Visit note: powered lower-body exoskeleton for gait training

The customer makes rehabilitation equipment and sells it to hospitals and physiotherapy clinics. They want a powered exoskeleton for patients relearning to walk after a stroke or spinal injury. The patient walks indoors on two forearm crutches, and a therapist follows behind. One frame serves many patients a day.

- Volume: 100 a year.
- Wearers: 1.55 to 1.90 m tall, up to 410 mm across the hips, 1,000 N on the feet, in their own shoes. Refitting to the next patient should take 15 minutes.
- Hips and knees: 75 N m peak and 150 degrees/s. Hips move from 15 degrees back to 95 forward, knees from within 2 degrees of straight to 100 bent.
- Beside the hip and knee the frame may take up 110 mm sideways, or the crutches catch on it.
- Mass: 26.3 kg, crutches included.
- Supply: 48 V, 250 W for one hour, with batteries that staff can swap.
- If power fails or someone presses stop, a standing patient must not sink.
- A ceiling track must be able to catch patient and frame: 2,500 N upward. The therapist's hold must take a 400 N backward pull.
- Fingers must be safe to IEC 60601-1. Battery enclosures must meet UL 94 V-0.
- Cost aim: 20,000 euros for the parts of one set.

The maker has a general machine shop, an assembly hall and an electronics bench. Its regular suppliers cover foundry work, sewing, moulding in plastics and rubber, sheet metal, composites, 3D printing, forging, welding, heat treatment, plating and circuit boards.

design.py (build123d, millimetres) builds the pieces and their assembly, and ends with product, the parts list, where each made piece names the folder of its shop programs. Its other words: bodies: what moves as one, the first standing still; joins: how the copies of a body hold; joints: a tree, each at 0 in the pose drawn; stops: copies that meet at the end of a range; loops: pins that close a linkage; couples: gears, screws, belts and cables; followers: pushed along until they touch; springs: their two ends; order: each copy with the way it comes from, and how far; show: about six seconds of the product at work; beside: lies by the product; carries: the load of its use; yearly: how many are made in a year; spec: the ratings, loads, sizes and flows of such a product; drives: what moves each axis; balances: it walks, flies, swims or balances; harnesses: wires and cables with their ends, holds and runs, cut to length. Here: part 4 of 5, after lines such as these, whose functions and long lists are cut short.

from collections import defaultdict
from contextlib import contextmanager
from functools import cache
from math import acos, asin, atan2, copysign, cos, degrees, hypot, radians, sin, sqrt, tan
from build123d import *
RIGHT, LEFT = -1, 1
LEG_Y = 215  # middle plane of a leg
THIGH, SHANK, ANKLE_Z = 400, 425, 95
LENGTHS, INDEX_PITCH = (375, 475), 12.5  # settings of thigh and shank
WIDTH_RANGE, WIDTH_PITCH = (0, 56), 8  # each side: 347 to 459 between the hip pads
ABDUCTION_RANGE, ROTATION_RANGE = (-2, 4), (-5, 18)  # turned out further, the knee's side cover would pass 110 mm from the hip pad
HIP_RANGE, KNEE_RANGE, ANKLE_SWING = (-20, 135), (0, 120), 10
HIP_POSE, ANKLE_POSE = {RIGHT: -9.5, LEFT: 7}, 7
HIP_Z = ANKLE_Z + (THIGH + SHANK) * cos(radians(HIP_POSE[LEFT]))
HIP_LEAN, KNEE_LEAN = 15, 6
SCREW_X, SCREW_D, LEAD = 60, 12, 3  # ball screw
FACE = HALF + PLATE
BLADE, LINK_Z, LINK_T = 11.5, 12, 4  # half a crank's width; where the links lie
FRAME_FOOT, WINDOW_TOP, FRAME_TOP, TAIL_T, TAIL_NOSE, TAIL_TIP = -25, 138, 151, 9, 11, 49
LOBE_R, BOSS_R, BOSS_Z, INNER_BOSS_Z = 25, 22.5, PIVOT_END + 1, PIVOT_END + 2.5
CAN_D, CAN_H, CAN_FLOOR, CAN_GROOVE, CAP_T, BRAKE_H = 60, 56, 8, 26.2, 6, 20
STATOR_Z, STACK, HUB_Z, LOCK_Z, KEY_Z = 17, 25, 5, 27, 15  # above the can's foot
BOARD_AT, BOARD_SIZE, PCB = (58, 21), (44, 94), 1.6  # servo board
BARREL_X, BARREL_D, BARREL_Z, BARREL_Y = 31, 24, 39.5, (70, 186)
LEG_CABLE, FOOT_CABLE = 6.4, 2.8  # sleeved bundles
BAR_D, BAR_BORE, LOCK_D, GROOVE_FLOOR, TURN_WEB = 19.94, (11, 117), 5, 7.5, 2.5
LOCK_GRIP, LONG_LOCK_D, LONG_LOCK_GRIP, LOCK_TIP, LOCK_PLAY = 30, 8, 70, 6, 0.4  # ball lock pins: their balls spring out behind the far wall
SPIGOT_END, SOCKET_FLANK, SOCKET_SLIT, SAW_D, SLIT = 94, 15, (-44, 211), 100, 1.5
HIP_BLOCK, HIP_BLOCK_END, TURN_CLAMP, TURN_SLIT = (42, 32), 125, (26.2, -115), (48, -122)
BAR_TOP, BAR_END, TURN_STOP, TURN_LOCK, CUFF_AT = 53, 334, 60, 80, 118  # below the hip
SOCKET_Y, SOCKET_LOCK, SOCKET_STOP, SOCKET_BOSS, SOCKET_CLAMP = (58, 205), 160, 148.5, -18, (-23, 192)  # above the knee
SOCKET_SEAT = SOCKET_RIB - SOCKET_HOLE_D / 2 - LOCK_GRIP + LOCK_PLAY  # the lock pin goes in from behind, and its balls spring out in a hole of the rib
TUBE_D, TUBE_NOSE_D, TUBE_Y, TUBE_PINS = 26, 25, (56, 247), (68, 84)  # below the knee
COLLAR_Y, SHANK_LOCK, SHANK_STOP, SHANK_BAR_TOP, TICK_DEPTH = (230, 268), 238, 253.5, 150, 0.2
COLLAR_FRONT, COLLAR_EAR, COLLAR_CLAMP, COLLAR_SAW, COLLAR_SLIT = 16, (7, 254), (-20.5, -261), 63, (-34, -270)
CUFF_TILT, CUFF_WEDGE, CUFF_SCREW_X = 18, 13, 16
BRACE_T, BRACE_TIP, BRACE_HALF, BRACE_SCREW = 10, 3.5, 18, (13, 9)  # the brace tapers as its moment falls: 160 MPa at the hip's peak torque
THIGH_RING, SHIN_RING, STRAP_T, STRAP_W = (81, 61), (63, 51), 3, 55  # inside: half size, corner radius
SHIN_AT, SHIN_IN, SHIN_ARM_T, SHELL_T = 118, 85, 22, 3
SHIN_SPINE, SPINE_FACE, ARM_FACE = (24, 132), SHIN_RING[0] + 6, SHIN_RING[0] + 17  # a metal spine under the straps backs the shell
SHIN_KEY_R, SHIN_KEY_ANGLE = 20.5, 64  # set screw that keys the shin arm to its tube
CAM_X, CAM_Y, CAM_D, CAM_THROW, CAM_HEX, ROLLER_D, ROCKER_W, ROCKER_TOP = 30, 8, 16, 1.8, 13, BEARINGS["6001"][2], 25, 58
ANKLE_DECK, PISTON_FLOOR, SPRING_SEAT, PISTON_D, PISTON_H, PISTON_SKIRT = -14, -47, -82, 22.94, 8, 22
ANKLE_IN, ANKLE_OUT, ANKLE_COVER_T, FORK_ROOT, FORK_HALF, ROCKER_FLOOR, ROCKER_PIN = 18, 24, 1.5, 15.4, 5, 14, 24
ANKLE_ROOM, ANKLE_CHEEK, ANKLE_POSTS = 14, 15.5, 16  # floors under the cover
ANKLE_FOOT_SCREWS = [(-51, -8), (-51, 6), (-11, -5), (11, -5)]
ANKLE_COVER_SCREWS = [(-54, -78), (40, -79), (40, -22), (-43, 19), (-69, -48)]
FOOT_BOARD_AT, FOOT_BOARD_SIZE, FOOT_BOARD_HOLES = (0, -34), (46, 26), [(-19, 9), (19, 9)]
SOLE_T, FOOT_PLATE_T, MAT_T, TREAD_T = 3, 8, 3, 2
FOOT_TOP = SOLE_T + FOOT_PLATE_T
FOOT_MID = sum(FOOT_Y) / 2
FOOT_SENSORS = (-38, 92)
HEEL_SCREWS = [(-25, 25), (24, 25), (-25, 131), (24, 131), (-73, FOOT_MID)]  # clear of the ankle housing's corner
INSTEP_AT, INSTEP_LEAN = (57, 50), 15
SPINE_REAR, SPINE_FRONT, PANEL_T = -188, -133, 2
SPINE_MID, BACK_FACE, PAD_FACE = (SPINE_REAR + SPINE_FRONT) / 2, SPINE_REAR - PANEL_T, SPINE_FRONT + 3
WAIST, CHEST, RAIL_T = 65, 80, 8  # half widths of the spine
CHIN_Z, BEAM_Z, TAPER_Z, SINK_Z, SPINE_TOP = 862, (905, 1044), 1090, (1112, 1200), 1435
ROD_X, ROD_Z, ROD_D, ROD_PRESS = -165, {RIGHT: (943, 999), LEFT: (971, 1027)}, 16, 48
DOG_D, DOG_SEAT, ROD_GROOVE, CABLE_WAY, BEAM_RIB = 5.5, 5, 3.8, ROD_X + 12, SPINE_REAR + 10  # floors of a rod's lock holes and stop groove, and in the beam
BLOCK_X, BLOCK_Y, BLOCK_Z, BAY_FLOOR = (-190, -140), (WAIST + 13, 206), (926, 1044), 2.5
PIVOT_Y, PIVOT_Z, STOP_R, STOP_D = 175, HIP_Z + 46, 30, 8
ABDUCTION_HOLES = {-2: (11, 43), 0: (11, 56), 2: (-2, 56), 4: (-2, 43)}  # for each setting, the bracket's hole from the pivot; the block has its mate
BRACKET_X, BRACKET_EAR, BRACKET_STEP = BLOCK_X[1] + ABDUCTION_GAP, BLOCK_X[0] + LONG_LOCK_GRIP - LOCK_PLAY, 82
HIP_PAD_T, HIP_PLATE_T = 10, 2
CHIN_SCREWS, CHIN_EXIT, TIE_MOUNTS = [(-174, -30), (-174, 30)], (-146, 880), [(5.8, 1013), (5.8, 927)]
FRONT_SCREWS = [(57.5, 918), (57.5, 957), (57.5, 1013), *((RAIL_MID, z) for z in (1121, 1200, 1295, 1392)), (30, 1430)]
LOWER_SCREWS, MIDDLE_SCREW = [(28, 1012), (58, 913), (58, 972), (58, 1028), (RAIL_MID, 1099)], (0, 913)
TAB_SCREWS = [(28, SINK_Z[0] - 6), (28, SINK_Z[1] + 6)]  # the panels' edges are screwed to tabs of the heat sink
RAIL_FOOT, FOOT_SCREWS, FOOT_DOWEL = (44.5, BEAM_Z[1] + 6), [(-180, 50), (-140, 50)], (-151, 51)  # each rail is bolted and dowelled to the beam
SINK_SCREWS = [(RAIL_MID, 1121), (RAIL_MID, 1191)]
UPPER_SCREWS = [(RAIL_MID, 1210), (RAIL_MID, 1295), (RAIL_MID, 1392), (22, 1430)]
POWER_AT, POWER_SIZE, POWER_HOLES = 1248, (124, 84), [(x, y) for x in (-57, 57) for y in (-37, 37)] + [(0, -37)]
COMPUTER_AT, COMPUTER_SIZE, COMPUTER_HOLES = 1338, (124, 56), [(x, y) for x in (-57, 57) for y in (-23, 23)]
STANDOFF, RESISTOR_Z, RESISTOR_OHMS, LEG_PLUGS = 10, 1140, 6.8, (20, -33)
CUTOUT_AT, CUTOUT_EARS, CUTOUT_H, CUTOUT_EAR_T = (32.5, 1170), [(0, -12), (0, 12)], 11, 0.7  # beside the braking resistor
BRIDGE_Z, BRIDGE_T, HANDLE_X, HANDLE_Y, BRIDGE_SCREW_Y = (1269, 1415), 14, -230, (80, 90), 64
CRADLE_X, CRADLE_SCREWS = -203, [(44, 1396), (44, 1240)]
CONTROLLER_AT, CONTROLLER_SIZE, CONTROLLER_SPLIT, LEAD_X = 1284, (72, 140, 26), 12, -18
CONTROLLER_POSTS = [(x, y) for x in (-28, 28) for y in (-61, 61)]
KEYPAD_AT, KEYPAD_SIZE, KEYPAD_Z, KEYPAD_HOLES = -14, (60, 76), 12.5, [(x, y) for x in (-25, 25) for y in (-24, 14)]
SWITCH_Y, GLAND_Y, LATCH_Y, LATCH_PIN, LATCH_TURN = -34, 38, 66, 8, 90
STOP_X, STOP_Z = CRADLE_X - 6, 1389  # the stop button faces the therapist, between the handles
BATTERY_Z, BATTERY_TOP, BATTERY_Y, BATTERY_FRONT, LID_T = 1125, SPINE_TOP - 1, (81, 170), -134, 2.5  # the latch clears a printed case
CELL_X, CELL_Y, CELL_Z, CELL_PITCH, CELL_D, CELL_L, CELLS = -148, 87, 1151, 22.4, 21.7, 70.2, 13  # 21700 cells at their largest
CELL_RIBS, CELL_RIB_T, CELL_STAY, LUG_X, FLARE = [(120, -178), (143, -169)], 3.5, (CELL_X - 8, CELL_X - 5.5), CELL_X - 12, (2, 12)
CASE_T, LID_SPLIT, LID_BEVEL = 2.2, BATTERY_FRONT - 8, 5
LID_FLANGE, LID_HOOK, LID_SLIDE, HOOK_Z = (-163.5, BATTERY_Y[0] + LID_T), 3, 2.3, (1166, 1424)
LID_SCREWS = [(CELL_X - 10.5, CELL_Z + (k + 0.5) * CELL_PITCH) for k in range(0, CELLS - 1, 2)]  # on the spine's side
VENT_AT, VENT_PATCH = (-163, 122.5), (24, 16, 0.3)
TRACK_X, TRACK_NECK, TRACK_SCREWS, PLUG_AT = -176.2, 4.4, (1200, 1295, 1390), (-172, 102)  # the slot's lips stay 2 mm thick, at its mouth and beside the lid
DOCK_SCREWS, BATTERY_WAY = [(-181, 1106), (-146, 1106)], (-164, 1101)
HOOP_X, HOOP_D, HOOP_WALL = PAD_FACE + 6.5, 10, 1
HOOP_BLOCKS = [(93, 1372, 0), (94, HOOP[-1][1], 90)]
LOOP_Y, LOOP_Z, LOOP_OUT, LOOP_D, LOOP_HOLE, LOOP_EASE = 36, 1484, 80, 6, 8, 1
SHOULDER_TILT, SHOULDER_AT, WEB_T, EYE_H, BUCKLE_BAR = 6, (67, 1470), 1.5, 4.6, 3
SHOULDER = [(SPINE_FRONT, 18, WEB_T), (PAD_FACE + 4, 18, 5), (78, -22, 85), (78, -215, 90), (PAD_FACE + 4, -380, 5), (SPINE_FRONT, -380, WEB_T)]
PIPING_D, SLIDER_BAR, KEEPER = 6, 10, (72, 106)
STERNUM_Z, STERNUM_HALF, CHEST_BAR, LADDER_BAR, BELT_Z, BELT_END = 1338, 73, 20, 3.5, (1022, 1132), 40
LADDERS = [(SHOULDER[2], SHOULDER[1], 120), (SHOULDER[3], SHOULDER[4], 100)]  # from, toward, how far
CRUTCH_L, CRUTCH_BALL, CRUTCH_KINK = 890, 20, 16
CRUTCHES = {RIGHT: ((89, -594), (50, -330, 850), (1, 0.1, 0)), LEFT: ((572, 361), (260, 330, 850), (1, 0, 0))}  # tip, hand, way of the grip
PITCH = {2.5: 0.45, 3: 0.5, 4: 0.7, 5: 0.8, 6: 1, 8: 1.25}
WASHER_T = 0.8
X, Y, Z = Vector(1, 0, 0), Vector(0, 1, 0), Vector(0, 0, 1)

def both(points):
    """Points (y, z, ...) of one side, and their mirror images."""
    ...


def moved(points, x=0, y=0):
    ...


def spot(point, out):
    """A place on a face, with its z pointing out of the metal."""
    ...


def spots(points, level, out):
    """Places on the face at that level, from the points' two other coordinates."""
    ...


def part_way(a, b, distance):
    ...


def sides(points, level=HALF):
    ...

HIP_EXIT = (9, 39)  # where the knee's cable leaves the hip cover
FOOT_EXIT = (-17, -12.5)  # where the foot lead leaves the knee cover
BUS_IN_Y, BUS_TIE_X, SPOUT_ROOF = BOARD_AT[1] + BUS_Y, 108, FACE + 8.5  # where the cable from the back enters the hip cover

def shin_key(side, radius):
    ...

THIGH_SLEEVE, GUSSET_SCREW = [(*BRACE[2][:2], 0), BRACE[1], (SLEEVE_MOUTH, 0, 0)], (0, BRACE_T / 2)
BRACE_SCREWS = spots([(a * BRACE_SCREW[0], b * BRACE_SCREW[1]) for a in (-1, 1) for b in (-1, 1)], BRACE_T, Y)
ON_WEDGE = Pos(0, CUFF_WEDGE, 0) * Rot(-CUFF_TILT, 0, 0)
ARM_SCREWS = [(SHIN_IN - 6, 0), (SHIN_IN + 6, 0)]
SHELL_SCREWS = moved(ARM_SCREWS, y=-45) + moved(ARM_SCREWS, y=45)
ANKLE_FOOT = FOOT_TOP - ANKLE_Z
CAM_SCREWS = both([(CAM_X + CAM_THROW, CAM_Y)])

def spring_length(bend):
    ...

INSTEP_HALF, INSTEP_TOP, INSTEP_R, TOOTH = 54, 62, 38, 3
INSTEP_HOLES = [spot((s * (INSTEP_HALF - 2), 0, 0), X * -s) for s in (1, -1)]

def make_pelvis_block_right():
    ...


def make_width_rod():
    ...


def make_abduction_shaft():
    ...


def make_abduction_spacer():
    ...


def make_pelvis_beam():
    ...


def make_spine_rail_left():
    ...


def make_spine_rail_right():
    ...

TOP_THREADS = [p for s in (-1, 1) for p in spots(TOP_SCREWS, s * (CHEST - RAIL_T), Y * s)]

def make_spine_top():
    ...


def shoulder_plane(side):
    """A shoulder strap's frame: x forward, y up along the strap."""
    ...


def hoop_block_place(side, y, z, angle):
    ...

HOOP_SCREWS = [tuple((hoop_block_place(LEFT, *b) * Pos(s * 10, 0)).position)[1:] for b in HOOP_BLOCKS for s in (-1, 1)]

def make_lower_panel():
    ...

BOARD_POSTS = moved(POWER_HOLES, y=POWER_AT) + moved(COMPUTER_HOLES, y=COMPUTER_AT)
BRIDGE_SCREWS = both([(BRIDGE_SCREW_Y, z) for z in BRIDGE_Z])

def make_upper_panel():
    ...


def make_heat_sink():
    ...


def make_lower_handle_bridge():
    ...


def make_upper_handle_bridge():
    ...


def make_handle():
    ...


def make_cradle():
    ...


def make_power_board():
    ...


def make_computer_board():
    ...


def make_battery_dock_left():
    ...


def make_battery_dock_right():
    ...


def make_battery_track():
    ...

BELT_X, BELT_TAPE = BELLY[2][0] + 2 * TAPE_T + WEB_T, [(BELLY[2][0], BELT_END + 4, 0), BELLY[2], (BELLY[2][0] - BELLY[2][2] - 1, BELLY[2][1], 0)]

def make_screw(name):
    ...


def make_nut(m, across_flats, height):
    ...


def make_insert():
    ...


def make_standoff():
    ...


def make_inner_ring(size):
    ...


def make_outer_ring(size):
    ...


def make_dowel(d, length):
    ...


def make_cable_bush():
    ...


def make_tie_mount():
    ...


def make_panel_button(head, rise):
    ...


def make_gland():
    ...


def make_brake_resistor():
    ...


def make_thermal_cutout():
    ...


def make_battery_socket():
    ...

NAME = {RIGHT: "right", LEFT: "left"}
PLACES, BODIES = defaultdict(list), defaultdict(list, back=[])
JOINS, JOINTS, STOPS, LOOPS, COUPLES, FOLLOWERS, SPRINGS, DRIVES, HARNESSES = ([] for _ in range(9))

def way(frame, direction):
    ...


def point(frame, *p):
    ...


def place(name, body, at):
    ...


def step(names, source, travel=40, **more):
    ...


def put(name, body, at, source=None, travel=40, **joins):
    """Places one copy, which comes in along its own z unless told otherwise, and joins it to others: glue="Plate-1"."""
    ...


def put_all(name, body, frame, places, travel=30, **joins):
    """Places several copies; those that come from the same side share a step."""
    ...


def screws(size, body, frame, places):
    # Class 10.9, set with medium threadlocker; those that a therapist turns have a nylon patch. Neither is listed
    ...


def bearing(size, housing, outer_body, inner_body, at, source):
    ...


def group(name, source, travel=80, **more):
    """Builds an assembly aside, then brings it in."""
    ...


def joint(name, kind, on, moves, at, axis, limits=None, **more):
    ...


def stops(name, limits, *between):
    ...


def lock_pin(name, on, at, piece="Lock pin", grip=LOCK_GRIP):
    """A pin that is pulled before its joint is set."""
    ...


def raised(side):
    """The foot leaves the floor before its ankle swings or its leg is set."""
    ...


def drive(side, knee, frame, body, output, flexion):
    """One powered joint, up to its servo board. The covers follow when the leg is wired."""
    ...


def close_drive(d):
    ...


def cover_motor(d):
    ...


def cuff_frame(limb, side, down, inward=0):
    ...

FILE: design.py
def build_foot(side, ankle, bend):
    """Foot, ankle and the sliding bar of the shank. ankle: the joint's frame on the shank."""
    hand, body, bar_body = NAME[side], f"{NAME[side]} foot", f"{NAME[side]} shank bar"
    rocker_at, at, sole = ankle * Plane.XZ.location, ankle * Rot(0, -bend, 0) * Plane.XZ.location, ankle * Rot(0, -bend, 0) * Pos(0, 0, -ANKLE_Z)
    up, o, flip = way(sole, Z), -side, lambda points: [(x, -side * y) for x, y in points]
    plate = put(f"Foot plate {hand}", body, sole)
    housing = put(f"Ankle housing {hand}", body, at, up)
    screws("ISO10642 M4x16", body, sole, spots([(x, side * z) for x, z in ANKLE_FOOT_SCREWS], SOLE_T, -Z))
    middle = sole * Pos(0, -side * FOOT_MID)
    with group(f"{hand} binding", up):
        cup = put("Heel cup", body, middle * Pos(0, -FOOT_MID))
        put_all("Insert", body, sole, spots(flip(HEEL_SCREWS), FOOT_TOP, -Z), press=cup)  # all inserts are knurled and set hot
    screws("ISO10642 M3x12", body, sole, spots(flip(HEEL_SCREWS), SOLE_T, -Z))
    put(f"Sole {hand}", body, sole, -up, glue=plate)
    mat = put(f"Sensor mat {hand}", body, sole, travel=90, glue=plate)
    sensors = put_all("Foot sensor", body, middle, spots([(x, 0) for x in FOOT_SENSORS], FOOT_TOP, Z), glue=plate)
    board = put("Foot board", body, at * Plane(origin=(*FOOT_BOARD_AT, o * ANKLE_POSTS), x_dir=X * o, z_dir=Z * o).location)
    last = screws("ISO4762 M2.5x6", body, at, spots(moved(FOOT_BOARD_HOLES, *FOOT_BOARD_AT), o * (ANKLE_POSTS + PCB), Z * o))[-1]
    tread = put(f"Tread {hand}", body, sole, travel=90, glue=mat)
    arch = middle * Pos(INSTEP_AT[0], 0, INSTEP_AT[1]) * Rot(0, INSTEP_LEAN, 0) * Rot(0, 0, 90 + 90 * side) * Plane.YZ.location
    with group(f"{hand} instep", up):
        strap = put("Instep strap", body, arch)
        put("Instep pad", body, arch, travel=70, sew=strap)
        buckle = place("Ratchet buckle", body, arch * Pos(0, INSTEP_TOP))
        step([buckle, place("Toothed strap", body, arch)], way(arch, Y), 90)
        JOINS.append([buckle, strap, "sew"])
    screws("ISO7380 M4x10", body, arch, INSTEP_HOLES)
    put_all("Nut M4", body, arch, [spot((s * (INSTEP_HALF + 3), 0, 0), X * s) for s in (-1, 1)], 12)
    pistons = {}
    for s, end in ((1, "front"), (-1, "rear")):
        piston, top = f"{hand} {end} piston", SPRING_SEAT + spring_length(s * bend)
        spring = put("Ankle spring loaded" if s * bend > 0 else "Ankle spring eased", body, at * spot((s * CAM_X, SPRING_SEAT, 0), Y), travel=120)
        pistons[s] = piston, put("Ankle piston", piston, at * spot((s * CAM_X, top, 0), Y), travel=90)
        joint(piston, "slide", body, piston, point(at, s * CAM_X, top), up, sorted(spring_length(a) - spring_length(s * bend) for a in (-ANKLE_SWING, ANKLE_SWING)))
        SPRINGS.append({"copy": spring, "from": [body, point(at, s * CAM_X, SPRING_SEAT)], "to": [piston, point(at, s * CAM_X, top)]})
    with group(f"{hand} rocker", up):
        rocker = put("Ankle rocker", bar_body, rocker_at * Rot(0, 90 + 90 * o, 0))
        put_all("Ankle bush", bar_body, rocker_at, sides([(0, 0)], 0), press=rocker)
        bar = put("Shank bar", bar_body, ankle * Rot(0, 0, 180), travel=60, press=rocker)
        put("Spring pin", bar_body, rocker_at * Pos(0, ROCKER_PIN, -12), press=rocker)
        for s, (piston, copy) in pistons.items():
            roller, centre = piston.replace("piston", "roller"), rocker_at * Pos(s * CAM_X, CAM_Y)
            rings = [place("Bearing 6001 outer", roller, centre * Pos(0, 0, 1 - FORK_HALF)), place("Bearing 6001 inner", bar_body, centre * Pos(0, 0, 1 - FORK_HALF))]
            put("Roller shim", bar_body, centre * spot((0, 0, o * FORK_HALF), Z * -o), way(rocker_at, X * s))
            step(rings, way(rocker_at, X * s))
            put("Ankle cam", bar_body, centre * Plane(origin=(s * CAM_THROW, 0, 0), x_dir=X * s, z_dir=Z * -o).location)
            joint(roller, "hinge", bar_body, roller, centre.position, Y)
            FOLLOWERS.append({"joint": piston, "between": [copy, rings[0]], "toward": 1})
        screws("ISO4762 M5x25", bar_body, rocker_at, spots(CAM_SCREWS, -o * ROCKER_W / 2, Z * -o))
    put("Ankle pin", body, at * spot((0, 0, -o * ANKLE_IN), Z * o), travel=60, press=housing)
    limits = (-ANKLE_SWING - bend, ANKLE_SWING - bend)
    joint(f"{hand} ankle", "hinge", bar_body, body, ankle.position, -Y, limits, after=raised(side), holds_by=[copy, rings[0]])
    stops(f"{hand} ankle", limits, rocker, housing)
    return {"bar": bar, "board": board, "sensors": sensors, "housing": housing, "tread": tread, "last": last, "at": at, "middle": middle, "body": body}


def close_lap(site, body, at, under, over):
    """Hook tape on one layer and loop tape on the other."""
    tapes = [place(f"{site} {kind} tape", body, at) for kind in ("hook", "loop")]
    step(tapes, way(at, Z), 60)
    JOINS.extend([tape, layer, "sew"] for tape, layer in zip(tapes, (under, over)))


def build_shin_cuff(side, shank, body, tube):
    at = cuff_frame(shank, side, SHIN_AT)
    with group(f"{NAME[side]} shin cuff", way(shank, -Z), 220):
        arm = put("Shin arm", body, at, clamp=tube)
        spine = put("Shin spine", body, at, way(at, -X))
        screws("ISO7380 M5x16", body, at, spots(ARM_SCREWS, ARM_FACE, X))
        shell = put("Shin shell", body, at, way(at, -X), 160)
        screws("ISO10642 M4x8", body, at, spots(SHELL_SCREWS, SHIN_RING[0] - SHELL_T, -X))
        put("Shin pad", body, at, travel=160, glue=shell)  # pad and straps sit on bonded hook tape and come off for washing
        for s in (-1, 1):  # the straps go round the spine, which takes their pull
            level = at * Pos(0, 0, s * (SHIN_ARM_T + STRAP_W + 1) / 2)
            with group(f"{NAME[side]} shin strap {s:+}", way(at, Z * s)):
                strap = put("Shin strap", body, level, glue=spine)
                close_lap("Shin", body, level, strap, strap)
    screws("ISO4026 M6x10", body, at, [shin_key(RIGHT, SHIN_KEY_R)])
    screws("ISO4762 M5x20", body, at, [spot((-22, -10, 0), -Y)])
    return arm


def build_thigh_cuff(side, thigh, body):
    wedge = thigh * Pos(0, -side * HIP_BLOCK[1] / 2, -CUFF_AT) * Rot(0, 0, 90 + 90 * side)
    at = wedge * ON_WEDGE * Rot(0, 90 + 90 * side, 0)
    put("Cuff wedge", body, wedge, Y * -side)
    screws("ISO4762 M4x16", body, wedge, spots(both([(CUFF_SCREW_X, 0)]), 7.5, Y))
    level = at * Pos(0, 0, side * (STRAP_W / 2 - BRACE_HALF - STRAP_T))
    put("Thigh brace", body, at, way(at, Y))
    screws("ISO10642 M5x20", body, at, BRACE_SCREWS)
    with group(f"{NAME[side]} thigh strap", None, in_place="threaded"):  # the sewn cuff is drawn over the brace's tip
        strap = put("Thigh strap", body, level)
        close_lap("Thigh", body, level, strap, strap)
        gussets = [put("Thigh gusset", body, at * Pos(0, 0, s * (BRACE_HALF + STRAP_T / 2)), way(at, Z * s), sew=strap) for s in (-1, 1)]
        put("Thigh sleeve", body, at, way(at, -Y), sew=gussets)
    put_all("Washer M4", body, at, sides([GUSSET_SCREW], BRACE_HALF + STRAP_T))
    screws("ISO7380 M4x10", body, at, sides([GUSSET_SCREW], BRACE_HALF + STRAP_T + WASHER_T))  # they only keep it from creeping off


def build_leg(side):
    hand = NAME[side]
    pelvis, hip_body, hip_link, bar_body, knee_body, shank_body = (f"{hand} {n}" for n in ("pelvis", "hip drive", "hip crank", "thigh bar", "knee drive", "shank"))
    hip_at = Pos(0, side * LEG_Y, HIP_Z)
    thigh = hip_at * Rot(0, -HIP_POSE[side], 0)
    shank = thigh * Pos(0, 0, -THIGH)
    down, out = way(thigh, -Z), Y * side
    pivot = lambda x, direction=X: spot((x, side * PIVOT_Y, PIVOT_Z), direction)

    with group(pelvis, out, 160):
        block = put(f"Pelvis block {hand}", pelvis, Location())
        rods = [put("Width rod", pelvis, Plane(origin=(ROD_X, side * BLOCK_Y[0], z), x_dir=X, z_dir=-out).location, travel=70, press=block) for z in ROD_Z[side]]
        inner_rings = [bearing("6004", block, pelvis, hip_body, pivot(BLOCK_X[1] - 12), X)]
        put("Abduction spacer", hip_body, pivot(BLOCK_X[1] - 12, -X), travel=60)
        inner_rings.append(bearing("6004", block, pelvis, hip_body, pivot(BLOCK_X[0] + 8), -X))
        put("Abduction shaft", hip_body, pivot(BRACKET_X), -X, 100, press=inner_rings)
        put("Abduction shim", hip_body, pivot(BLOCK_X[1]))
    keepers, backed_out = screws("ISO7380 M5x8", "back", Location(), [spot((CABLE_WAY, 0, z), X) for z in ROD_Z[side]]), {}
    for z, level in zip(ROD_Z[side], ("lower", "upper")):  # each dog point stands in a hole of its rod, and presses the rod against its bore
        name, at = f"{hand} {level} width lock", spot((ROD_X - DOG_SEAT, 0, z), -X)
        dog, backed_out[name] = put("Width screw", name, at), 1260
        joint(name, "screw", "back", name, at.position, -X, (0, backed_out[name]), pitch=PITCH[8])
    joint(f"{hand} hip width", "slide", "back", pelvis, (ROD_X, 0, ROD_Z[side][0]), out, WIDTH_RANGE, after=backed_out, holds_by=[dog, rods[1]])
    stops(f"{hand} hip width", WIDTH_RANGE, rods[0], keepers[0])

    with group(hip_body, X, 60):
        hip = drive(side, False, hip_at * Rot(0, -HIP_LEAN, 0) * Plane(origin=(0, 0, 0), x_dir=-X, z_dir=Y).location, hip_body, hip_link, HIP_POSE[side])
        cover_motor(hip)
        dowel = put("Stop dowel", hip_body, spot((BRACKET_X + 14, side * PIVOT_Y, PIVOT_Z + STOP_R), -X), press=hip["bracket"])
        put("Nut M6", hip_link, hip["at crank"] * Plane(origin=(*TURN_CLAMP, -side * BLADE), x_dir=Y, z_dir=Z * -side).location)  # a flat of the nut lies against the block
        screws("ISO4762 M6x30", hip_link, hip["at crank"], [spot((*TURN_CLAMP, side * BLADE), Z * side)])
        build_thigh_cuff(side, thigh, hip_link)
        at_guide = thigh * Plane(origin=(0, side * HIP_BLOCK[1] / 2, -CUFF_AT), x_dir=X, z_dir=out).location
        guide = put("Cable guide", hip_link, at_guide)
        screws("ISO7380 M4x10", hip_link, at_guide, spots(both([(CUFF_SCREW_X, 0)]), 2, Z))
        at_pad = hip_at * Plane(origin=(0, -side * INNER_BOSS_Z, 0), x_dir=X, z_dir=-out).location
        put("Hip pad", hip_body, at_pad * Pos(0, 0, HIP_PLATE_T), glue=put("Hip pad plate", hip_body, at_pad, glue=hip["inner"]))
    put("Abduction cap", hip_body, pivot(BLOCK_X[0], -X))
    screws("ISO4762 M6x90", hip_body, Location(), [pivot(BLOCK_X[0], -X)])  # with this bolt out, the hip drive slides forward off its shaft
    y, z = moved([ABDUCTION_HOLES[0]], PIVOT_Y, PIVOT_Z)[0]
    unlocked = lock_pin(f"{hand} abduction pin", pelvis, spot((BLOCK_X[0], side * y, z), -X), "Long lock pin", LONG_LOCK_GRIP)
    joint(f"{hand} abduction", "hinge", pelvis, hip_body, pivot(BLOCK_X[1] - 6).position, X * side, ABDUCTION_RANGE, after=unlocked | raised(side), holds_by=[BODIES[f"{hand} abduction pin"][0], hip["bracket"]])
    stops(f"{hand} abduction", ABDUCTION_RANGE, dowel, block)

    with group(f"{hand} leg", down, 120):
        knee = drive(side, True, shank * Rot(0, KNEE_LEAN, 0) * Plane.XZ.location, knee_body, shank_body, 0)
        cover_motor(knee)
        tube = put("Shank tube", shank_body, shank, down, 60, glue=knee["crank"])
        put_all("Spring pin", shank_body, shank, [spot((0, -12 * side, -z), out) for z in TUBE_PINS], 40, press=knee["crank"])
        arm = build_shin_cuff(side, shank, shank_body, tube)
        put("Shank collar", shank_body, shank, down, glue=tube)  # bonded on a mandrel, so that both bores are in line
        with group(f"{hand} foot", down, 140):
            foot = build_foot(side, shank * Pos(0, 0, -SHANK), -side * ANKLE_POSE)
        stop = screws("ISO7380 M5x8", shank_body, shank, [spot((COLLAR_FRONT, 0, -SHANK_STOP), X)])[0]
        screws("ISO4762 M5x14", shank_body, shank, spots([COLLAR_CLAMP], COLLAR_EAR[0], Y))  # the clamp takes out the play
        unlocked = lock_pin(f"{hand} shank pin", shank_body, shank * spot((0, side * (LOCK_GRIP - LOCK_PLAY) / 2, -SHANK_LOCK), out))
        limits = [length - SHANK for length in LENGTHS]
        joint(f"{hand} shank length", "slide", shank_body, f"{hand} shank bar", point(shank, 0, 0, -SHANK_LOCK), down, limits, after=unlocked | raised(side), holds_by=[BODIES[f"{hand} shank pin"][0], foot["bar"]])
        stops(f"{hand} shank length", limits, foot["bar"], stop)
        bar = put("Thigh bar", bar_body, thigh * Rot(180, 0, 0), -down, 170)
        stop = screws("ISO7380 M5x8", knee_body, shank, [spot((SOCKET_BOSS, 0, SOCKET_STOP), -X)])[0]
        screws("ISO4762 M6x20", knee_body, shank * Plane.XZ.location, [spot((*SOCKET_CLAMP, SOCKET_FLANK - 5), Z)])
        unlocked = lock_pin(f"{hand} thigh pin", knee_body, shank * spot((SOCKET_SEAT, 0, SOCKET_LOCK), -X))
        limits = [length - THIGH for length in LENGTHS]
        joint(f"{hand} thigh length", "slide", bar_body, knee_body, point(shank, 0, 0, SOCKET_LOCK), down, limits, after=unlocked | raised(side), holds_by=[BODIES[f"{hand} thigh pin"][0], bar])  # the clamp takes out the play
        stops(f"{hand} thigh length", limits, bar, stop)
    stop = screws("ISO4026 M5x10", hip_link, thigh, [spot((0, side * (HIP_BLOCK[1] / 2 + 0.6), -TURN_STOP), out)])[0]
    unlocked = lock_pin(f"{hand} rotation pin", hip_link, thigh * spot((0, side * (LOCK_GRIP - LOCK_PLAY) / 2, -TURN_LOCK), out))
    joint(f"{hand} thigh rotation", "hinge", hip_link, bar_body, point(thigh, 0, 0, -TURN_LOCK), down * -side, ROTATION_RANGE, after=unlocked | raised(side), holds_by=[hip["crank"], bar])  # the clamp holds any angle; the pin finds straight ahead
    stops(f"{hand} thigh rotation", ROTATION_RANGE, bar, stop)
    close_drive(hip)
    close_drive(knee)
    foot["cover"] = put("Ankle cover", foot["body"], foot["at"] * Pos(0, 0, -side * (ANKLE_OUT + ANKLE_COVER_T / 2)), out)
    screws("ISO7380 M3x8", foot["body"], foot["at"], spots(ANKLE_COVER_SCREWS, -side * (ANKLE_OUT + ANKLE_COVER_T), Z * -side))
    return {"hip": hip, "knee": knee, "foot": foot, "thigh": thigh, "shank": shank, "guide": guide, "tube": tube, "arm": arm, "joined": stop}


HERE = Location()
ON_PANEL = Plane(origin=(SPINE_REAR, 0, 0), x_dir=Y, z_dir=X).location  # inside the rear panels: (y, z), looking back
AT_CONTROLLER = Plane(origin=(CRADLE_X - 0.4, 0, CONTROLLER_AT), x_dir=-Y, z_dir=-X).location


def build_spine():
    back = "back"
    beam = put("Pelvis beam", back, HERE)
    put_all("Tie mount", back, ON_PANEL, [Pos(*p, CABLE_WAY - SPINE_REAR) for p in both(TIE_MOUNTS)], glue=beam)
    for side, hand in NAME.items():
        put("Dowel", back, Pos(FOOT_DOWEL[0], side * FOOT_DOWEL[1], BEAM_Z[1] - 7.2), press=beam)
        with group(f"{hand} rail", Z):
            put_all("Cable bush", back, HERE, spots([BATTERY_WAY], side * (CHEST - RAIL_T), Y * -side), press=put(f"Spine rail {hand}", back, HERE))
            at_track = Pos(TRACK_X, side * CHEST, TRACK_SCREWS[1]) * Rot(0, 0, 90 - 90 * side)
            put("Battery track", back, at_track, Y * side)
            screws("ISO10642 M4x12", back, HERE, spots([(TRACK_X, z) for z in TRACK_SCREWS], side * (CHEST + 6), Y * side))
            dock = put(f"Battery dock {hand}", back, HERE, Y * side)
            screws("ISO4762 M4x12", back, HERE, spots(DOCK_SCREWS, side * (CHEST + 5), Y * side))
            put("Battery socket", back, Pos(PLUG_AT[0], side * PLUG_AT[1], BATTERY_Z), glue=dock)
        screws("ISO4762 M5x16", back, HERE, [spot((x, side * y, RAIL_FOOT[1]), Z) for x, y in FOOT_SCREWS])
    put("Heat sink", back, HERE, -X)
    screws("ISO7380 M3x10", back, HERE, spots(both(SINK_SCREWS), BACK_FACE - 2, -X))
    put("Lower panel", back, HERE, -X)
    screws("ISO7380 M3x8", back, HERE, spots([*both(LOWER_SCREWS), MIDDLE_SCREW], BACK_FACE, -X))
    put("Brake resistor", back, ON_PANEL * Pos(0, RESISTOR_Z), travel=70)
    screws("ISO4762 M3x6", back, ON_PANEL, spots(both([(26, RESISTOR_Z)]), 2.5, Z))
    put("Thermal cut-out", back, ON_PANEL * Pos(*CUTOUT_AT), travel=70)
    screws("ISO7380 M3x6", back, ON_PANEL * Pos(*CUTOUT_AT), spots(CUTOUT_EARS, CUTOUT_EAR_T, Z))
    with group("upper panel", -X, 60):
        put("Upper panel", back, HERE)
        put_all("Standoff", back, ON_PANEL, spots(BOARD_POSTS, 0, Z))
        screws("ISO7380 M3x6", back, HERE, spots(BOARD_POSTS, BACK_FACE, -X))
        put("Lower handle bridge", back, Pos(0, 0, BRIDGE_Z[0]) * Rot(180, 0, 0), -X)
        put("Upper handle bridge", back, Pos(0, 0, BRIDGE_Z[1]), -X)
        screws("ISO7380 M5x10", back, HERE, spots(BRIDGE_SCREWS, SPINE_REAR, X))
        with group("cradle", -X):
            put_all("Insert", back, HERE, spots(both(CRADLE_SCREWS), BACK_FACE, X), press=put("Cradle", back, HERE))
            put("Stop button", back, spot((STOP_X, 0, STOP_Z), -X))
            put("Panel nut", back, spot((STOP_X + 3, 0, STOP_Z), X))
        screws("ISO7380 M3x8", back, HERE, spots(both(CRADLE_SCREWS), SPINE_REAR, X))
    screws("ISO7380 M3x8", back, HERE, spots(both(UPPER_SCREWS[:-1]), BACK_FACE, -X))
    screws("ISO7380 M3x6", back, HERE, spots(both(TAB_SCREWS), BACK_FACE, -X))
    for side in NAME:
        put("Handle", back, Plane(origin=(HANDLE_X, 0, 0), x_dir=Y * side, z_dir=X * side).location, -X)
    screws("ISO4762 M5x16", back, HERE, [spot((HANDLE_X, s * y, z + up * (BRIDGE_T / 2 - 6)), Z * up) for y, z, up in zip(HANDLE_Y, BRIDGE_Z, (-1, 1)) for s in NAME])
    for name, z, holes in (("Power board", POWER_AT, POWER_HOLES), ("Computer board", COMPUTER_AT, COMPUTER_HOLES)):
        put(name, back, ON_PANEL * Pos(0, z, STANDOFF), travel=70)
        screws("ISO4762 M3x6", back, ON_PANEL * Pos(0, z), spots(holes, STANDOFF + PCB, Z))
    with group("spine top", Z):
        put_all("Dowel", back, HERE, [Pos(SPINE_MID, s * (LATCH_Y - LATCH_PIN), SPINE_TOP - 9) for s in NAME], press=put("Spine top", back, HERE))
        put("Power button", back, Pos(SPINE_MID, SWITCH_Y, SPINE_TOP))
        put_all("Panel nut", back, HERE, spots([(SPINE_MID, SWITCH_Y)], SPINE_TOP - 3, -Z), 40)
        put("Gland", back, Pos(SPINE_MID, GLAND_Y, SPINE_TOP))
    screws("ISO7380 M3x8", back, HERE, spots(both(UPPER_SCREWS[-1:]), BACK_FACE, -X))
    screws("ISO10642 M3x16", back, HERE, [p * Pos(0, 0, RAIL_T) for p in TOP_THREADS])


def build_controller():
    body, at, top = "back", AT_CONTROLLER, CONTROLLER_SIZE[2]
    keypad = at * Pos(0, KEYPAD_AT)
    with group("controller", None, path=[Z * 17, X * -70]):
        shell = put("Controller back", body, at)
        put_all("Insert", body, keypad, spots(KEYPAD_HOLES, KEYPAD_Z, Z), press=shell)
        put("Keypad board", body, keypad * Pos(0, 0, KEYPAD_Z))
        screws("ISO4762 M3x6", body, keypad, spots(KEYPAD_HOLES, KEYPAD_Z + PCB, Z))
        with group("controller front", -X, 45):
            front = put("Controller front", body, at)
            put_all("Insert", body, at, spots(CONTROLLER_POSTS, CONTROLLER_SPLIT, -Z), press=front)
            put("Key mat", body, keypad, X, press=front)
            put("Display", body, at * Pos(0, 38, top - 5.5), X, glue=front)
        screws("ISO4762 M3x12", body, at, spots(CONTROLLER_POSTS, 6, -Z))
    JOINS.append([shell, "Cradle-1", "rests"])  # it lifts out of its holster


def thread_in(name, at, **joins):
    """Webbing that is led round its bars where they stand."""
    copy = place(name, "back", at)
    step([copy], None, in_place="threaded")
    JOINS.extend([copy, other, how] for how, others in joins.items() for other in others)
    return copy


def build_harness_side():
    """Chin, back plate, hoops, pads and straps."""
    back = "back"
    put("Chin", back, HERE, -Z, 60)
    screws("ISO4762 M4x10", back, HERE, spots(CHIN_SCREWS, BEAM_Z[0] - 4, -Z))
    hoops, sliders = {}, []
    with group("back plate", X, 60):
        plate = put("Back plate", back, HERE)
        for side, hand in NAME.items():
            with group(f"{hand} hoop", X):
                hoops[side] = put("Torso hoop", back, Plane(origin=(HOOP_X, 0, 0), x_dir=Y * side, z_dir=X * side).location)
                for block, source in zip(HOOP_BLOCKS, (Z, Y * -side)):
                    put("Hoop block", back, hoop_block_place(side, *block), source, glue=hoops[side])
        screws("ISO10642 M4x12", back, HERE, spots(both(HOOP_SCREWS), SPINE_FRONT, -X))
        thread_in("Hanging loop", Pos(0, 0, LOOP_Z), tie=[plate])
    screws("ISO7380 M4x10", back, HERE, spots(both(FRONT_SCREWS), PAD_FACE, X))
    put("Back pad", back, HERE, X, glue=plate)  # back and lumbar pad sit on bonded hook tape, and peel off the screws
    put("Lumbar cushion", back, Pos(0, 0, BEAM_Z[0]), X, sew=put("Lumbar pad", back, Pos(0, 0, BEAM_Z[0]), X, 200, glue=plate))
    for side, hand in NAME.items():
        at = shoulder_plane(side)
        with group(f"{hand} shoulder strap", X):
            padding = put("Shoulder pad", back, at)
            ways = [Vector(b[:2]) - Vector(a[:2]) for a, b, _ in LADDERS]
            buckles = [put("Ladder buckle", back, at * Plane(origin=part_way(*where), x_dir=along, z_dir=Z.cross(along) * s).location) for where, along, s in zip(LADDERS, ways, (-1, 1))]
            web = thread_in("Shoulder webbing", at, sew=[padding, *buckles])
            put("Strap keeper", back, at * Plane(origin=part_way(*LADDERS[0][:2], sum(KEEPER) / 2), x_dir=Z, z_dir=ways[0]).location, Z, sew=padding)
            on_piping = (SHOULDER[2][0] + WEB_T, (STERNUM_Z - SHOULDER_AT[1]) / cos(radians(SHOULDER_TILT)))
            sliders.append(put("Sternum slider", back, at * Plane(origin=on_piping, x_dir=Z * side, z_dir=X).location))
            thread_in("Strap piping", at, sew=[web], press=sliders[-1:])
        for name, buckle in zip(("Upper anchor strap", "Lower anchor strap"), buckles):
            thread_in(name, at, tie=[buckle, plate])
    at_chest = Plane(origin=(SHOULDER[2][0] + WEB_T, 0, STERNUM_Z), x_dir=Y, z_dir=X).location
    halves = [place("Chest socket", back, at_chest), place("Chest plug", back, at_chest)]
    step(halves, X)
    for side, half, slider in zip(NAME, halves, sliders):
        thread_in("Sternum strap", at_chest * Rot(0, 0, 90 + 90 * side) * Rot(-90, 0, 0), tie=[half, slider])
    belly = put("Belly pad", back, Pos(0, 0, 1078), X, 120)
    for side in NAME:
        for z in BELT_Z:
            at = Pos(0, 0, z) * Rot(90 - 90 * side, 0, 0)
            pull = put("Pull ring", back, at * Plane(origin=(BELT_X, BELT_END + BUCKLE_BAR / 2, 0), x_dir=-Y, z_dir=X).location)
            close_lap("Belt", back, at, belly, thread_in("Torso belt", at, linked=[hoops[side], pull]))  # hoop and ring pass through its two sewn eyes


BEAD_AT = {side: Vector(CELL_X - CELL_D / 2 - 1.5, side * 112, CELL_Z + (CELLS // 2 + 1) * CELL_PITCH) for side in NAME}


def build_battery(side):
    hand, body, inward = NAME[side], f"{NAME[side]} battery", Y * -side
    with group(body, Z, 300):
        case = put(f"Battery case {hand}", body, HERE)
        put_all("Insert", body, HERE, spots(LID_SCREWS, side * LID_FLANGE[1], inward), press=case)
        put("Vent patch", body, Pos(VENT_AT[0], side * VENT_AT[1], BATTERY_Z + CASE_T), X, glue=case)
        plug = put("Battery plug", body, Pos(PLUG_AT[0], side * PLUG_AT[1], BATTERY_Z), -Z, glue=case)
        board = put("Protection board", body, Plane(origin=(-176, side * 105, 1265), x_dir=Y, z_dir=X).location, travel=60, glue=case)
        with group(f"{hand} cells", X, 50):
            cells, tabs = [], []
            for k in range(CELLS):
                cells.append(put("Cell", body, spot((CELL_X, side * (CELL_Y + CELL_L * (k % 2)), CELL_Z + k * CELL_PITCH), inward if k % 2 else -inward), Z, glue=case))
                if k:
                    JOINS.append([tabs[-1], cells[-1], "weld"])
                if k < CELLS - 1:
                    end = Plane(origin=(CELL_X, side * (CELL_Y + CELL_L * (1 - k % 2)), CELL_Z + (k + 0.5) * CELL_PITCH), x_dir=X, z_dir=inward if k % 2 else -inward)
                    tabs.append(put("Cell tab", body, end.location, weld=cells[-1]))
            bead = put("Thermistor", body, spot(BEAD_AT[side], inward), -X, glue=cells[CELLS // 2 + 1])
        step([place(f"Battery lid {hand}", body, HERE)], None, path=[inward * LID_SLIDE, X * 50])
        screws("ISO10642 M3x8", body, HERE, spots(LID_SCREWS, side * BATTERY_Y[0], inward))  # they draw the hook under its ledge
    at_latch = Pos(SPINE_MID, side * LATCH_Y, SPINE_TOP)
    latch = put("Battery latch", f"{hand} latch", at_latch * Pos(0, 0, 1.5) * Rot(90 - 90 * side, 0, 0), Z)
    knob = put("Thumb screw", "back", at_latch * Pos(0, 0, 3))
    joint(f"{hand} latch", "hinge", "back", f"{hand} latch", at_latch.position, Z * side, (0, LATCH_TURN), holds_by=[knob, latch])
    joint(body, "slide", "back", body, (TRACK_X, side * CHEST, TRACK_SCREWS[1]), Z, (0, 285), comes_out=True, holds_by="hand", after={f"{hand} latch": LATCH_TURN})  # the latch holds it when seated; above that a hand carries it
    return {"plug": plug, "board": board, "cells": cells, "tabs": tabs, "bead": bead}


build_spine()
LEGS = {side: build_leg(side) for side in NAME}
build_controller()
build_harness_side()
BATTERIES = {side: build_battery(side) for side in NAME}
for tip, hand_at, grip in CRUTCHES.values():
    shaft = (Vector(hand_at) - Vector(*tip, CRUTCH_BALL)).normalized()
    at_crutch = Plane(origin=(*tip, CRUTCH_BALL), x_dir=Vector(grip) - shaft * shaft.dot(Vector(grip)), z_dir=shaft).location
    step([place("Crutch", "back", at_crutch), place("Crutch foot", "back", at_crutch), place("Crutch pad", "back", Pos(*tip))], X, 300)


# ================================================================ wiring
# Packs: two of 13 cells, 48 V 4.2 Ah, each with a protection board that senses every cell, and a 25 A fuse and a MOSFET switched as a diode (100 V, 5 milliohm) on the power board.
# +48V, 5 A running and 30 A for seconds: from the solid-state stop switch through a 10 A slow fuse for each leg to the hip's and the knee's servo board.
#   Each of these drives its motor (J3, 5.8 A, 15 A peak) and its brake (J5, 0.15 A, fused). Above 57 V the power board switches the braking resistor in (480 W, fused).
# +12V, 1 A: from the packs through the power button, for the computer. While the computer's beat holds the watchdog, it reaches the stop button's two contacts.
#   One holds the stop switch on. The other feeds ENABLE, without which each servo board cuts its gate supply and its brake. Either alone stops the drives.
#   A cut-out on the heat sink (J9) feeds both. If the braking resistor stays on, it opens at 70 C, parts the packs from +48V and locks hips and knees; the computer reads STOPPED.
# +5V on each servo board, 0.3 A: motor encoder (J4), joint angle sensor (J6) and, from the knee, the foot board with its two load sensors (J7).
# +5V on the computer board, 0.5 A: radio, motion sensor and the hand controller.
# CAN, 250 kbit/s: one screened pair from knee to knee, with 120 ohms at each knee; computer and hand controller hang on a stub at its middle.
FREE = {  # free lengths from hold to hold
    "Stop button": [130], "Power button": [130], "resistor": [100], "cut-out": [135, 75], "link": [33], "display": [48], "controller": [85, 130, 720, 44], "motor": [115],
    "encoder +1": [130, 42], "encoder -1": [160, 42], "brake +1": [160, 41], "brake -1": [130, 41], "Hip angle +1": [58], "Hip angle -1": [70], "Knee angle +1": [70], "Knee angle -1": [80],
    "hip bus": [195, 104, 88, 260, 21], "knee bus": [20, 220, 480, 65], "foot": [134, 100, 58, 56, 300, 195],
    "HEEL": [150], "TOE": [205], "pack minus": [100], "pack plus": [140], "pack out": [75], "bead": [24], "dock": [155]}
LEG_BUS = [*[("+48V", "AWG20 red silicone", 2.5)] * 2, *[("GND", "AWG20 black silicone", 2.5)] * 2, ("CANH", "yellow", 0.05), ("CANL", "green", 0.05), ("ENABLE", "AWG26 white silicone", 0.01)]
CAN_PAIR = {"kind": "2x0.08 screened twisted pair robot cable", "d": 2.6}
COLOURS = "red black yellow green white blue orange violet".split()


def fine(nets, size="AWG28 PTFE"):
    return [(net, f"{size} {colour}", 0.15) for net, colour in zip(nets.split(), COLOURS)]


def header(board, ref, **more):
    return {"board": board, "ref": ref, **more}


def lead(copy, frame, at, out, row, by="lead", pitch=1):
    return {"on": copy, "by": by, "at": point(frame, *at), "out": way(frame, out), "row": way(frame, row), "pitch": pitch}


def hold(frame, at, along, **how):
    return {**how, "at": point(frame, *at), "along": way(frame, along)}


def through(frame, *points, o=1):
    return [point(frame, x, y, o * z) for x, y, z in points]

def harness(kind, name, after, route, wires, cover=(), far_pins=None, cable=None, cores=None, twisted=False):
    """A harness without branches. route: one end, the points and holds on its way, the other end. A cover lies on the stretches that it lists; cores are the nets inside the cable."""
    lengths, holds, runs = iter(FREE[kind]), {}, [["a"]]
    for stop in route[1:]:
        if isinstance(stop, dict):
            key = "b" if stop is route[-1] else f"h{len(runs)}"
            holds[key] = stop
            runs[-1] = [runs[-1][0], next(lengths), *runs[-1][1:], key]
            runs.append([key])
        else:
            runs[-1].append(stop)
    pins, cores = list(zip(enumerate(far_pins or range(1, len(wires) + 1), 1), wires)), (cores or "").split()
    loose = [[net, f"a.{a}", f"b.{b}", size, amps] for (a, b), (net, size, amps) in pins if net not in cores]
    sheathed = [[net, str(a), str(b), size.split()[-1], amps] for (a, b), (net, size, amps) in pins if net in cores]
    HARNESSES.append({"name": name, "after": after, "ends": {"a": route[0], "b": holds.pop("b")}, "holds": holds, "wires": loose, "cables": [{**cable, "from": "a", "to": "b", "cores": sheathed}] if cable else [],
                      "runs": [{"via": run, "cover": "twisted" if twisted else "braid"} if twisted or k in cover else run for k, run in enumerate(runs[:-1])]})


def wire_drive(d):
    o, board, at = d["o"], d["board"], d["at"] * Pos(0, d["rise"])
    near, far = [(42, 76, 26)], [(72, 75, 27), (66, 77, 30.6), (50, 77, 30.6)]  # from a plug at the board's top edge, and over the motor's plug
    down_the_can = lambda z: [(34, 79 + z, 24), (33, 86, 10 + z), (32, 110, z)]
    on_can = lambda z: hold(at, (32.8, FRAME_TOP + 22, o * z), Y, by="glue", on=d["can"])
    harness("motor", f"{d['name']} motor", d["last"],
            [header(board, "J3"), *through(at, (54, 84, 26), (44, 85, 26), (38, 88, 18), (38, 100, 6), (39, 130, 0), o=o), lead(d["stator"], at, (39, FRAME_TOP + STATOR_Z - 4, 0), -Y, Z, pitch=2.2)],
            [(phase, f"AWG20 {colour} silicone", 5.8) for phase, colour in zip("UVW", COLOURS)])
    harness(f"encoder {o:+}", f"{d['name']} encoder", d["last"],
            [header(board, "J4"), *through(at, *(near if o > 0 else far), *down_the_can(0), o=o), on_can(0), *through(at, (32.5, 194, 0), (36, 201, 0)), lead(d["encoder"], at, (SCREW_X - 13, FRAME_TOP + CAN_H - 6, 0), -X, Z)], fine("+5V GND ENC_A ENC_B"), twisted=True)
    harness(f"brake {o:+}", f"{d['name']} brake", d["last"],
            [header(board, "J5"), *through(at, *(far if o > 0 else near), *down_the_can(4), o=o), on_can(4), lead(d["brake"], at, (33.4, FRAME_TOP + CAN_H + CAP_T, 3 * o), -Y, Z)], fine("COIL BRAKE"))
    x = BOARD_AT[0] - 6 * o
    points, out = ([(x - 4, 46, 26), (24, 24, 29)], Vector(1, 1).normalized()) if d["rise"] else ([(x - 3, -23, 26), (45, -21, 28), (34, -8, 29)], X)
    harness(f"{d['kind']} angle {o:+}", f"{d['name']} angle sensor", d["last"],
            [header(board, "J6"), *through(d["at"], *points, o=o), lead(d["sensor"], d["at"], out * 12 + Z * (o * (BOSS_Z + 2.5)), out, Z.cross(out))], fine("+5V GND ANGLE"))


def wire_leg(side, leg):
    hand, hip, knee, foot, after = NAME[side], leg["hip"], leg["knee"], leg["foot"], leg["joined"]
    thigh, shank, o = leg["thigh"] * Plane.XZ.location, leg["shank"] * Plane.XZ.location, -side  # x forward, y up, o: the outer side
    front, rear = ({1: "J1", -1: "J2"}[s * hip["o"]] for s in (1, -1))
    wire_drive(hip)
    wire_drive(knee)
    harness("hip bus", f"{hand} hip bus", after,
            [header("Power board-1", "J3" if side == RIGHT else "J4", keyed="by its length"), *(Vector(x, side * y, z) for x, y, z in [(-160, 20, 1150), (-147, 8, 1070)]),
             *(hold(HERE, (CABLE_WAY + 4 + LEG_CABLE / 2, side * y, z), -Z, tie=f"Tie mount-{both(TIE_MOUNTS).index((side * y, z)) + 1}") for y, z in TIE_MOUNTS), Vector(CHIN_EXIT[0], side * 16, 895),
             hold(HERE, (CHIN_EXIT[0], side * 57, CHIN_EXIT[1]), Y * side, by="Chin-1", after="Chin-1"),
             *(Vector(x, side * y, z) for x, y, z in [(-152, 110, 878), (-176, 180, 878), (-178, 232, 895), (-145, 243, 914)]),
             hold(hip["at"], (BUS_TIE_X, BUS_IN_Y, hip["o"] * (SPOUT_ROOF - LEG_CABLE / 2)), -X, tie=hip["cover"], after=hip["cover"]), header(hip["board"], rear, keyed="by its length")],
            [(net.replace("+48V", f"LEG{1 if side == RIGHT else 2}>+48V"), *rest) for net, *rest in LEG_BUS], cover=range(4), cable=CAN_PAIR, cores="CANH CANL")
    harness("knee bus", f"{hand} knee bus", after,
            [header(hip["board"], front, keyed="by its length"), hold(hip["at"], (*HIP_EXIT, hip["o"] * (FACE + LEG_CABLE / 2)), -X, by=hip["cover"], after=hip["cover"]),
             *through(thigh, (25, 30, 30), (52, -15, 34), (45, -75, 25), o=o), hold(thigh, (39, -CUFF_AT, o * (HIP_BLOCK[1] / 2 + 2 + LEG_CABLE / 2)), -Y, tie=leg["guide"]),
             *through(shank, (48, 220, 38), (75, 160, 46), (135, 110, 46), (150, 55, 46), (110, 8, 46), (60, 5, 44), (33, 35, 40), o=o),
             hold(shank, (BARREL_X, BARREL_Y[0] - 4, o * BARREL_Z), Y, tie=knee["cover"], after=knee["cover"]), *through(knee["at"], (21, 84, 36), (16, 94, 30), (13, 104, 27.5), (19, 112, 27), o=o),
             header(knee["board"], "J1" if o > 0 else "J2")], LEG_BUS, cover=(1, 2), cable=CAN_PAIR, cores="CANH CANL")
    on_tube = lambda down: hold(shank, (0, -down, o * (TUBE_D + FOOT_CABLE) / 2), -Y, tie=leg["tube"])
    coil = [(17 * sin(radians(a)), -268 - a / 8, 17 * cos(radians(a))) for a in range(90, 720, 60)]  # two turns round the bar take up its settings
    harness("foot", f"{hand} foot lead", after,
            [header(knee["board"], "J7"), *through(knee["at"], (50, 42, 29), (25, 38, 29), (-4, 28, 29.5), (-13, 10, 30.5), (-13.5, -4, 30), o=o),
             hold(knee["at"], (*FOOT_EXIT, o * (BOSS_Z + FOOT_CABLE / 2)), Vector(FOOT_EXIT).normalized(), by=knee["pivot cover"], after=knee["pivot cover"]),
             *through(shank, (-30, -35, 24), (-8, -68, 18), o=o), on_tube(94), *through(shank, (0, -SHIN_AT, 20), o=o), on_tube(150), on_tube(205),
             *through(shank, (13, -240, 15), *coil, o=o), hold(shank, (0, ROCKER_TOP + 8 - SHANK, o * (BAR_D + FOOT_CABLE) / 2), -Y, tie=foot["bar"]),
             *through(foot["at"], (-18, 42, 24), (-36, 26, 22), (-36, -25, 22), (-32, -56, 21), (-14, -65, 22), (-2, -59, 21), o=o), header(foot["board"], "J1")],
            fine("+5V GND HEEL TOE", "AWG28 silicone"), cover=range(1, 6))
    for s, end, sensor, x, ref in zip((1, -1), ("HEEL", "TOE"), foot["sensors"], FOOT_SENSORS, ("J2", "J3")):
        harness(end, f"{hand} {end.lower()} sensor", foot["last"],
                [header(foot["board"], ref), *through(foot["at"], (-9 * s * o, -64, 17), (-2 * s, -77, 17), (-2 * s, ANKLE_FOOT + 2, 5), (-2 * s, ANKLE_FOOT + MAT_T / 2, -52), (-16 * s, ANKLE_FOOT + MAT_T / 2, -77), o=o),
                 lead(sensor, foot["middle"], (x + 12.5 * s, 0, FOOT_TOP + MAT_T / 2), X * s, Y)], fine(f"+3V3 {end}_IN"))


def wire_battery(side, pack):
    hand, k, board = NAME[side], 1 if side == RIGHT else 2, pack["board"]
    at = lambda x, y, z: Vector(x, side * y, z)
    minus, plus = ("GND", "AWG12 black PTFE", 5), (f"PACK{k}", "AWG12 red PTFE", 5)
    harness("pack minus", f"{hand} pack minus", f"@{hand} cells", [lead(pack["cells"][0], HERE, at(CELL_X, CELL_Y - 1.6, CELL_Z - 4), -Z, X, "weld"), at(-153, 91, 1132), at(-162, 95, 1140), at(-164, 95, 1165),
                                                                  lead(board, HERE, at(-172, 95, 1215), -Z, Y, "solder")], [("B-", *minus[1:])])
    harness("pack plus", f"{hand} pack plus", f"@{hand} cells", [lead(pack["cells"][-1], HERE, at(CELL_X, CELL_Y + CELL_L + 1.6, CELL_Z + (CELLS - 1) * CELL_PITCH - 4), -Z, X, "weld"),
                                                                at(-152, 160, 1380), *(at(LUG_X - 1, y, CELL_Z + 9.5 * CELL_PITCH) for y in (150, 120)), at(-169, 110, 1345),
                                                                lead(board, HERE, at(-172, 110, 1315), Z, Y, "solder")], [("B+", *plus[1:])])
    harness("pack out", f"{hand} pack outlet", board, [lead(board, HERE, at(-172, 107, 1215), -Z, Y, "solder", 7.2), lead(pack["plug"], HERE, at(*PLUG_AT, BATTERY_Z + 16), Z, Y, "solder", 7.2)], [minus, plus])
    harness("bead", f"{hand} pack thermistor", f"@{hand} cells", [lead(board, HERE, at(-170, 96, 1295), X, Z, "solder", 2), at(-164, 95, 1303), lead(pack["bead"], HERE, BEAD_AT[side] - Y * side * 8, Y * -side, Z)], fine("NTC NTC_GND"))
    for bank, first, y, toward, lane in (("inner", 1, CELL_Y, 1, 101), ("outer", 0, CELL_Y + CELL_L, -1, 115)):  # a sense lead to every junction of two cells
        ends, runs, wires = {"a": lead(board, HERE, at(-170, lane, 1262), X, Z, pitch=1.5)}, [], []
        for pin, n in enumerate(range(first, CELLS - 1, 2), 1):
            z = CELL_Z + (n + 0.5) * CELL_PITCH
            ends[f"t{n}"] = lead(pack["tabs"][n], HERE, at(LUG_X, y, z), Y * side * toward, Z, "solder") | {"after": pack["bead"]}  # before the stack goes into its case
            runs.append(["a", round(abs(z - 1262) + abs(y - lane)) + 6, at(-164, lane, z), f"t{n}"])
            wires.append([f"B{n + 1}", f"a.{pin}", f"t{n}.1", f"AWG28 PTFE {COLOURS[pin + 1]}", 0.1])
        HARNESSES.append({"name": f"{hand} {bank} sense leads", "after": f"@{hand} cells", "ends": ends, "runs": runs, "wires": wires})
    harness("dock", f"{hand} battery lead", "@spine top", [header("Power board-1", f"J{k}", fitted_in_place=True, keyed="by its length"), at(-168, 46, 1130), at(-164, 66, 1101), at(-166, 90, 1100),
                                                          lead(f"Battery socket-{k}", HERE, at(*PLUG_AT, BATTERY_Z - 12), -Z, Y, pitch=7.2)], [minus, plus])


def wire_spine():
    power, computer, keypad, after = "Power board-1", "Computer board-1", "Keypad board-1", "@spine top"
    harness("Stop button", "Stop button", after, [header(power, "J6"), Vector(-164, 34, 1310), Vector(-158, 14, 1370), lead("Stop button-1", HERE, (STOP_X + 28, 0, STOP_Z), X, Y, "solder", 3)],
            fine("ARMED RUN GUARDED ENABLE", "AWG26 silicone"))
    harness("Power button", "Power button", after, [header(power, "J5"), Vector(-162, SWITCH_Y - 10, 1310), lead("Power button-1", HERE, (SPINE_MID, SWITCH_Y, SPINE_TOP - 28), -Z, Y, "solder", 6)],
            fine("KEYED SWITCHED", "AWG26 silicone"))
    harness("resistor", "Braking resistor", after, [header(power, "J7"), Vector(-154, 10, 1215), Vector(-168, 0, 1180), lead("Brake resistor-1", ON_PANEL, (0, RESISTOR_Z + 13, 8), Y, X, pitch=6)],
            [("BRAKING", "AWG16 red silicone", 8.4), ("DUMP", "AWG16 blue silicone", 8.4)])
    harness("cut-out", "Thermal cut-out", after, [header(power, "J9"), Vector(-165, 52, 1302), Vector(-160, 68, 1275), hold(HERE, (SPINE_MID, CHEST - RAIL_T - 1.2, SINK_Z[1]), -Z, by="glue", on="Spine rail left-1"),
                                                  Vector(-160, 60, 1174), Vector(-162, 40, 1170), lead("Thermal cut-out-1", ON_PANEL, (*CUTOUT_AT, CUTOUT_H), Z, X, pitch=6)],
            fine("WATCHED ARMED", "AWG26 silicone"))
    harness("link", "Computer link", after, [header(power, "J8", keyed="both ends are alike"), Vector(-168, -30, 1300), header(computer, "J1", keyed="both ends are alike")], fine("+12V GND CANH CANL LIVE PULL VOLTS STOPPED"), far_pins=range(8, 0, -1))
    harness("display", "Display", "Display-1", [header(keypad, "J2"), *through(AT_CONTROLLER, (14, 36, 9), (12, 48, 9)), lead("Display-1", AT_CONTROLLER, (10, 50, CONTROLLER_SIZE[2] - 5.5), -Z, X)], fine("+3V3 GND SCL SDA"))
    harness("controller", "Controller lead", "@controller",  # a plain loop lets the controller be taken in hand
            [header(computer, "J2", fitted_in_place=True), hold(HERE, (SPINE_MID, GLAND_Y, SPINE_TOP + 12), Z, by="Gland-1"),
             *map(Vector, [(-165, 42, 1474), (-180, 46, 1478), (-196, 48, 1460), (-206, 56, 1434)]),
             hold(HERE, (-216, 79, BRIDGE_Z[1] + BRIDGE_T / 2 + 2.1), Vector(-0.28, 0.96), tie="Upper handle bridge-1"),
             *map(Vector, [(-222, 104, 1425), (-222, 135, 1405), (-220, 158, 1320), (-218, 158, 1220), (-220, 136, 1185), (-224, 114, 1220), (-232, 112, 1400), (-232, 76, 1440), (-217, 44, 1420), (-215, 26, 1378)]),
             hold(AT_CONTROLLER, (LEAD_X, CONTROLLER_SIZE[1] / 2 - 1.2, CONTROLLER_SPLIT), -Y, by="Controller back-1"), header(keypad, "J1", after="Keypad board-1")],
            fine("+5V GND CANH CANL"), cable={"kind": "4x0.14 robot cable", "d": 4.2}, cores="+5V GND CANH CANL")


wire_spine()
for side in NAME:
    wire_leg(side, LEGS[side])
    wire_battery(side, BATTERIES[side])


def copies(name, piece):
    return [at * piece for at in PLACES[name]]


if __name__ == "__main__":
    assembly = Compound(children=[
        *copies("Pelvis beam", make_pelvis_beam()),  # Pelvis beam
        *copies("Tie mount", make_tie_mount()),  # Tie mount
        *copies("Dowel", make_dowel(4, 12)),  # Dowel
        *copies("Spine rail right", make_spine_rail_right()),  # Spine rail right
        *copies("Cable bush", make_cable_bush()),  # Cable bush
        *copies("Battery track", make_battery_track()),  # Battery track
        *copies("Screw ISO10642 M4x12", make_screw("ISO10642 M4x12")),  # Screw ISO10642 M4x12
        *copies("Battery dock right", make_battery_dock_right()),  # Battery dock right
        *copies("Screw ISO4762 M4x12", make_screw("ISO4762 M4x12")),  # Screw ISO4762 M4x12
        *copies("Battery socket", make_battery_socket()),  # Battery socket
        *copies("Screw ISO4762 M5x16", make_screw("ISO4762 M5x16")),  # Screw ISO4762 M5x16
        *copies("Spine rail left", make_spine_rail_left()),  # Spine rail left
        *copies("Battery dock left", make_battery_dock_left()),  # Battery dock left
        *copies("Heat sink", make_heat_sink()),  # Heat sink
        *copies("Screw ISO7380 M3x10", make_screw("ISO7380 M3x10")),  # Screw ISO7380 M3x10
        *copies("Lower panel", make_lower_panel()),  # Lower panel
        *copies("Screw ISO7380 M3x8", make_screw("ISO7380 M3x8")),  # Screw ISO7380 M3x8
        *copies("Brake resistor", make_brake_resistor()),  # Brake resistor
        *copies("Thermal cut-out", make_thermal_cutout()),  # Thermal cut-out
        *copies("Screw ISO4762 M3x6", make_screw("ISO4762 M3x6")),  # Screw ISO4762 M3x6
        *copies("Upper panel", make_upper_panel()),  # Upper panel
        *copies("Standoff", make_standoff()),  # Standoff
        *copies("Screw ISO7380 M3x6", make_screw("ISO7380 M3x6")),  # Screw ISO7380 M3x6
        *copies("Lower handle bridge", make_lower_handle_bridge()),  # Lower handle bridge
        *copies("Upper handle bridge", make_upper_handle_bridge()),  # Upper handle bridge
        *copies("Screw ISO7380 M5x10", make_screw("ISO7380 M5x10")),  # Screw ISO7380 M5x10
        *copies("Cradle", make_cradle()),  # Cradle
        *copies("Insert", make_insert()),  # Insert
        *copies("Stop button", make_panel_button(30, 27)),  # Stop button
        *copies("Panel nut", make_nut(16, 19, 3)),  # Panel nut
        *copies("Handle", make_handle()),  # Handle
        *copies("Power board", make_power_board()),  # Power board
        *copies("Computer board", make_computer_board()),  # Computer board
        *copies("Spine top", make_spine_top()),  # Spine top
        *copies("Power button", make_panel_button(14, 6)),  # Power button
        *copies("Gland", make_gland()),  # Gland
        *copies("Screw ISO10642 M3x16", make_screw("ISO10642 M3x16")),  # Screw ISO10642 M3x16
        *copies("Pelvis block right", make_pelvis_block_right()),  # Pelvis block right
        *copies("Width rod", make_width_rod()),  # Width rod
        *copies("Bearing 6004 outer", make_outer_ring("6004")),  # Bearing 6004 outer
        *copies("Bearing 6004 inner", make_inner_ring("6004")),  # Bearing 6004 inner
        *copies("Abduction spacer", make_abduction_spacer()),  # Abduction spacer
        *copies("Abduction shaft", make_abduction_shaft()),  # Abduction shaft
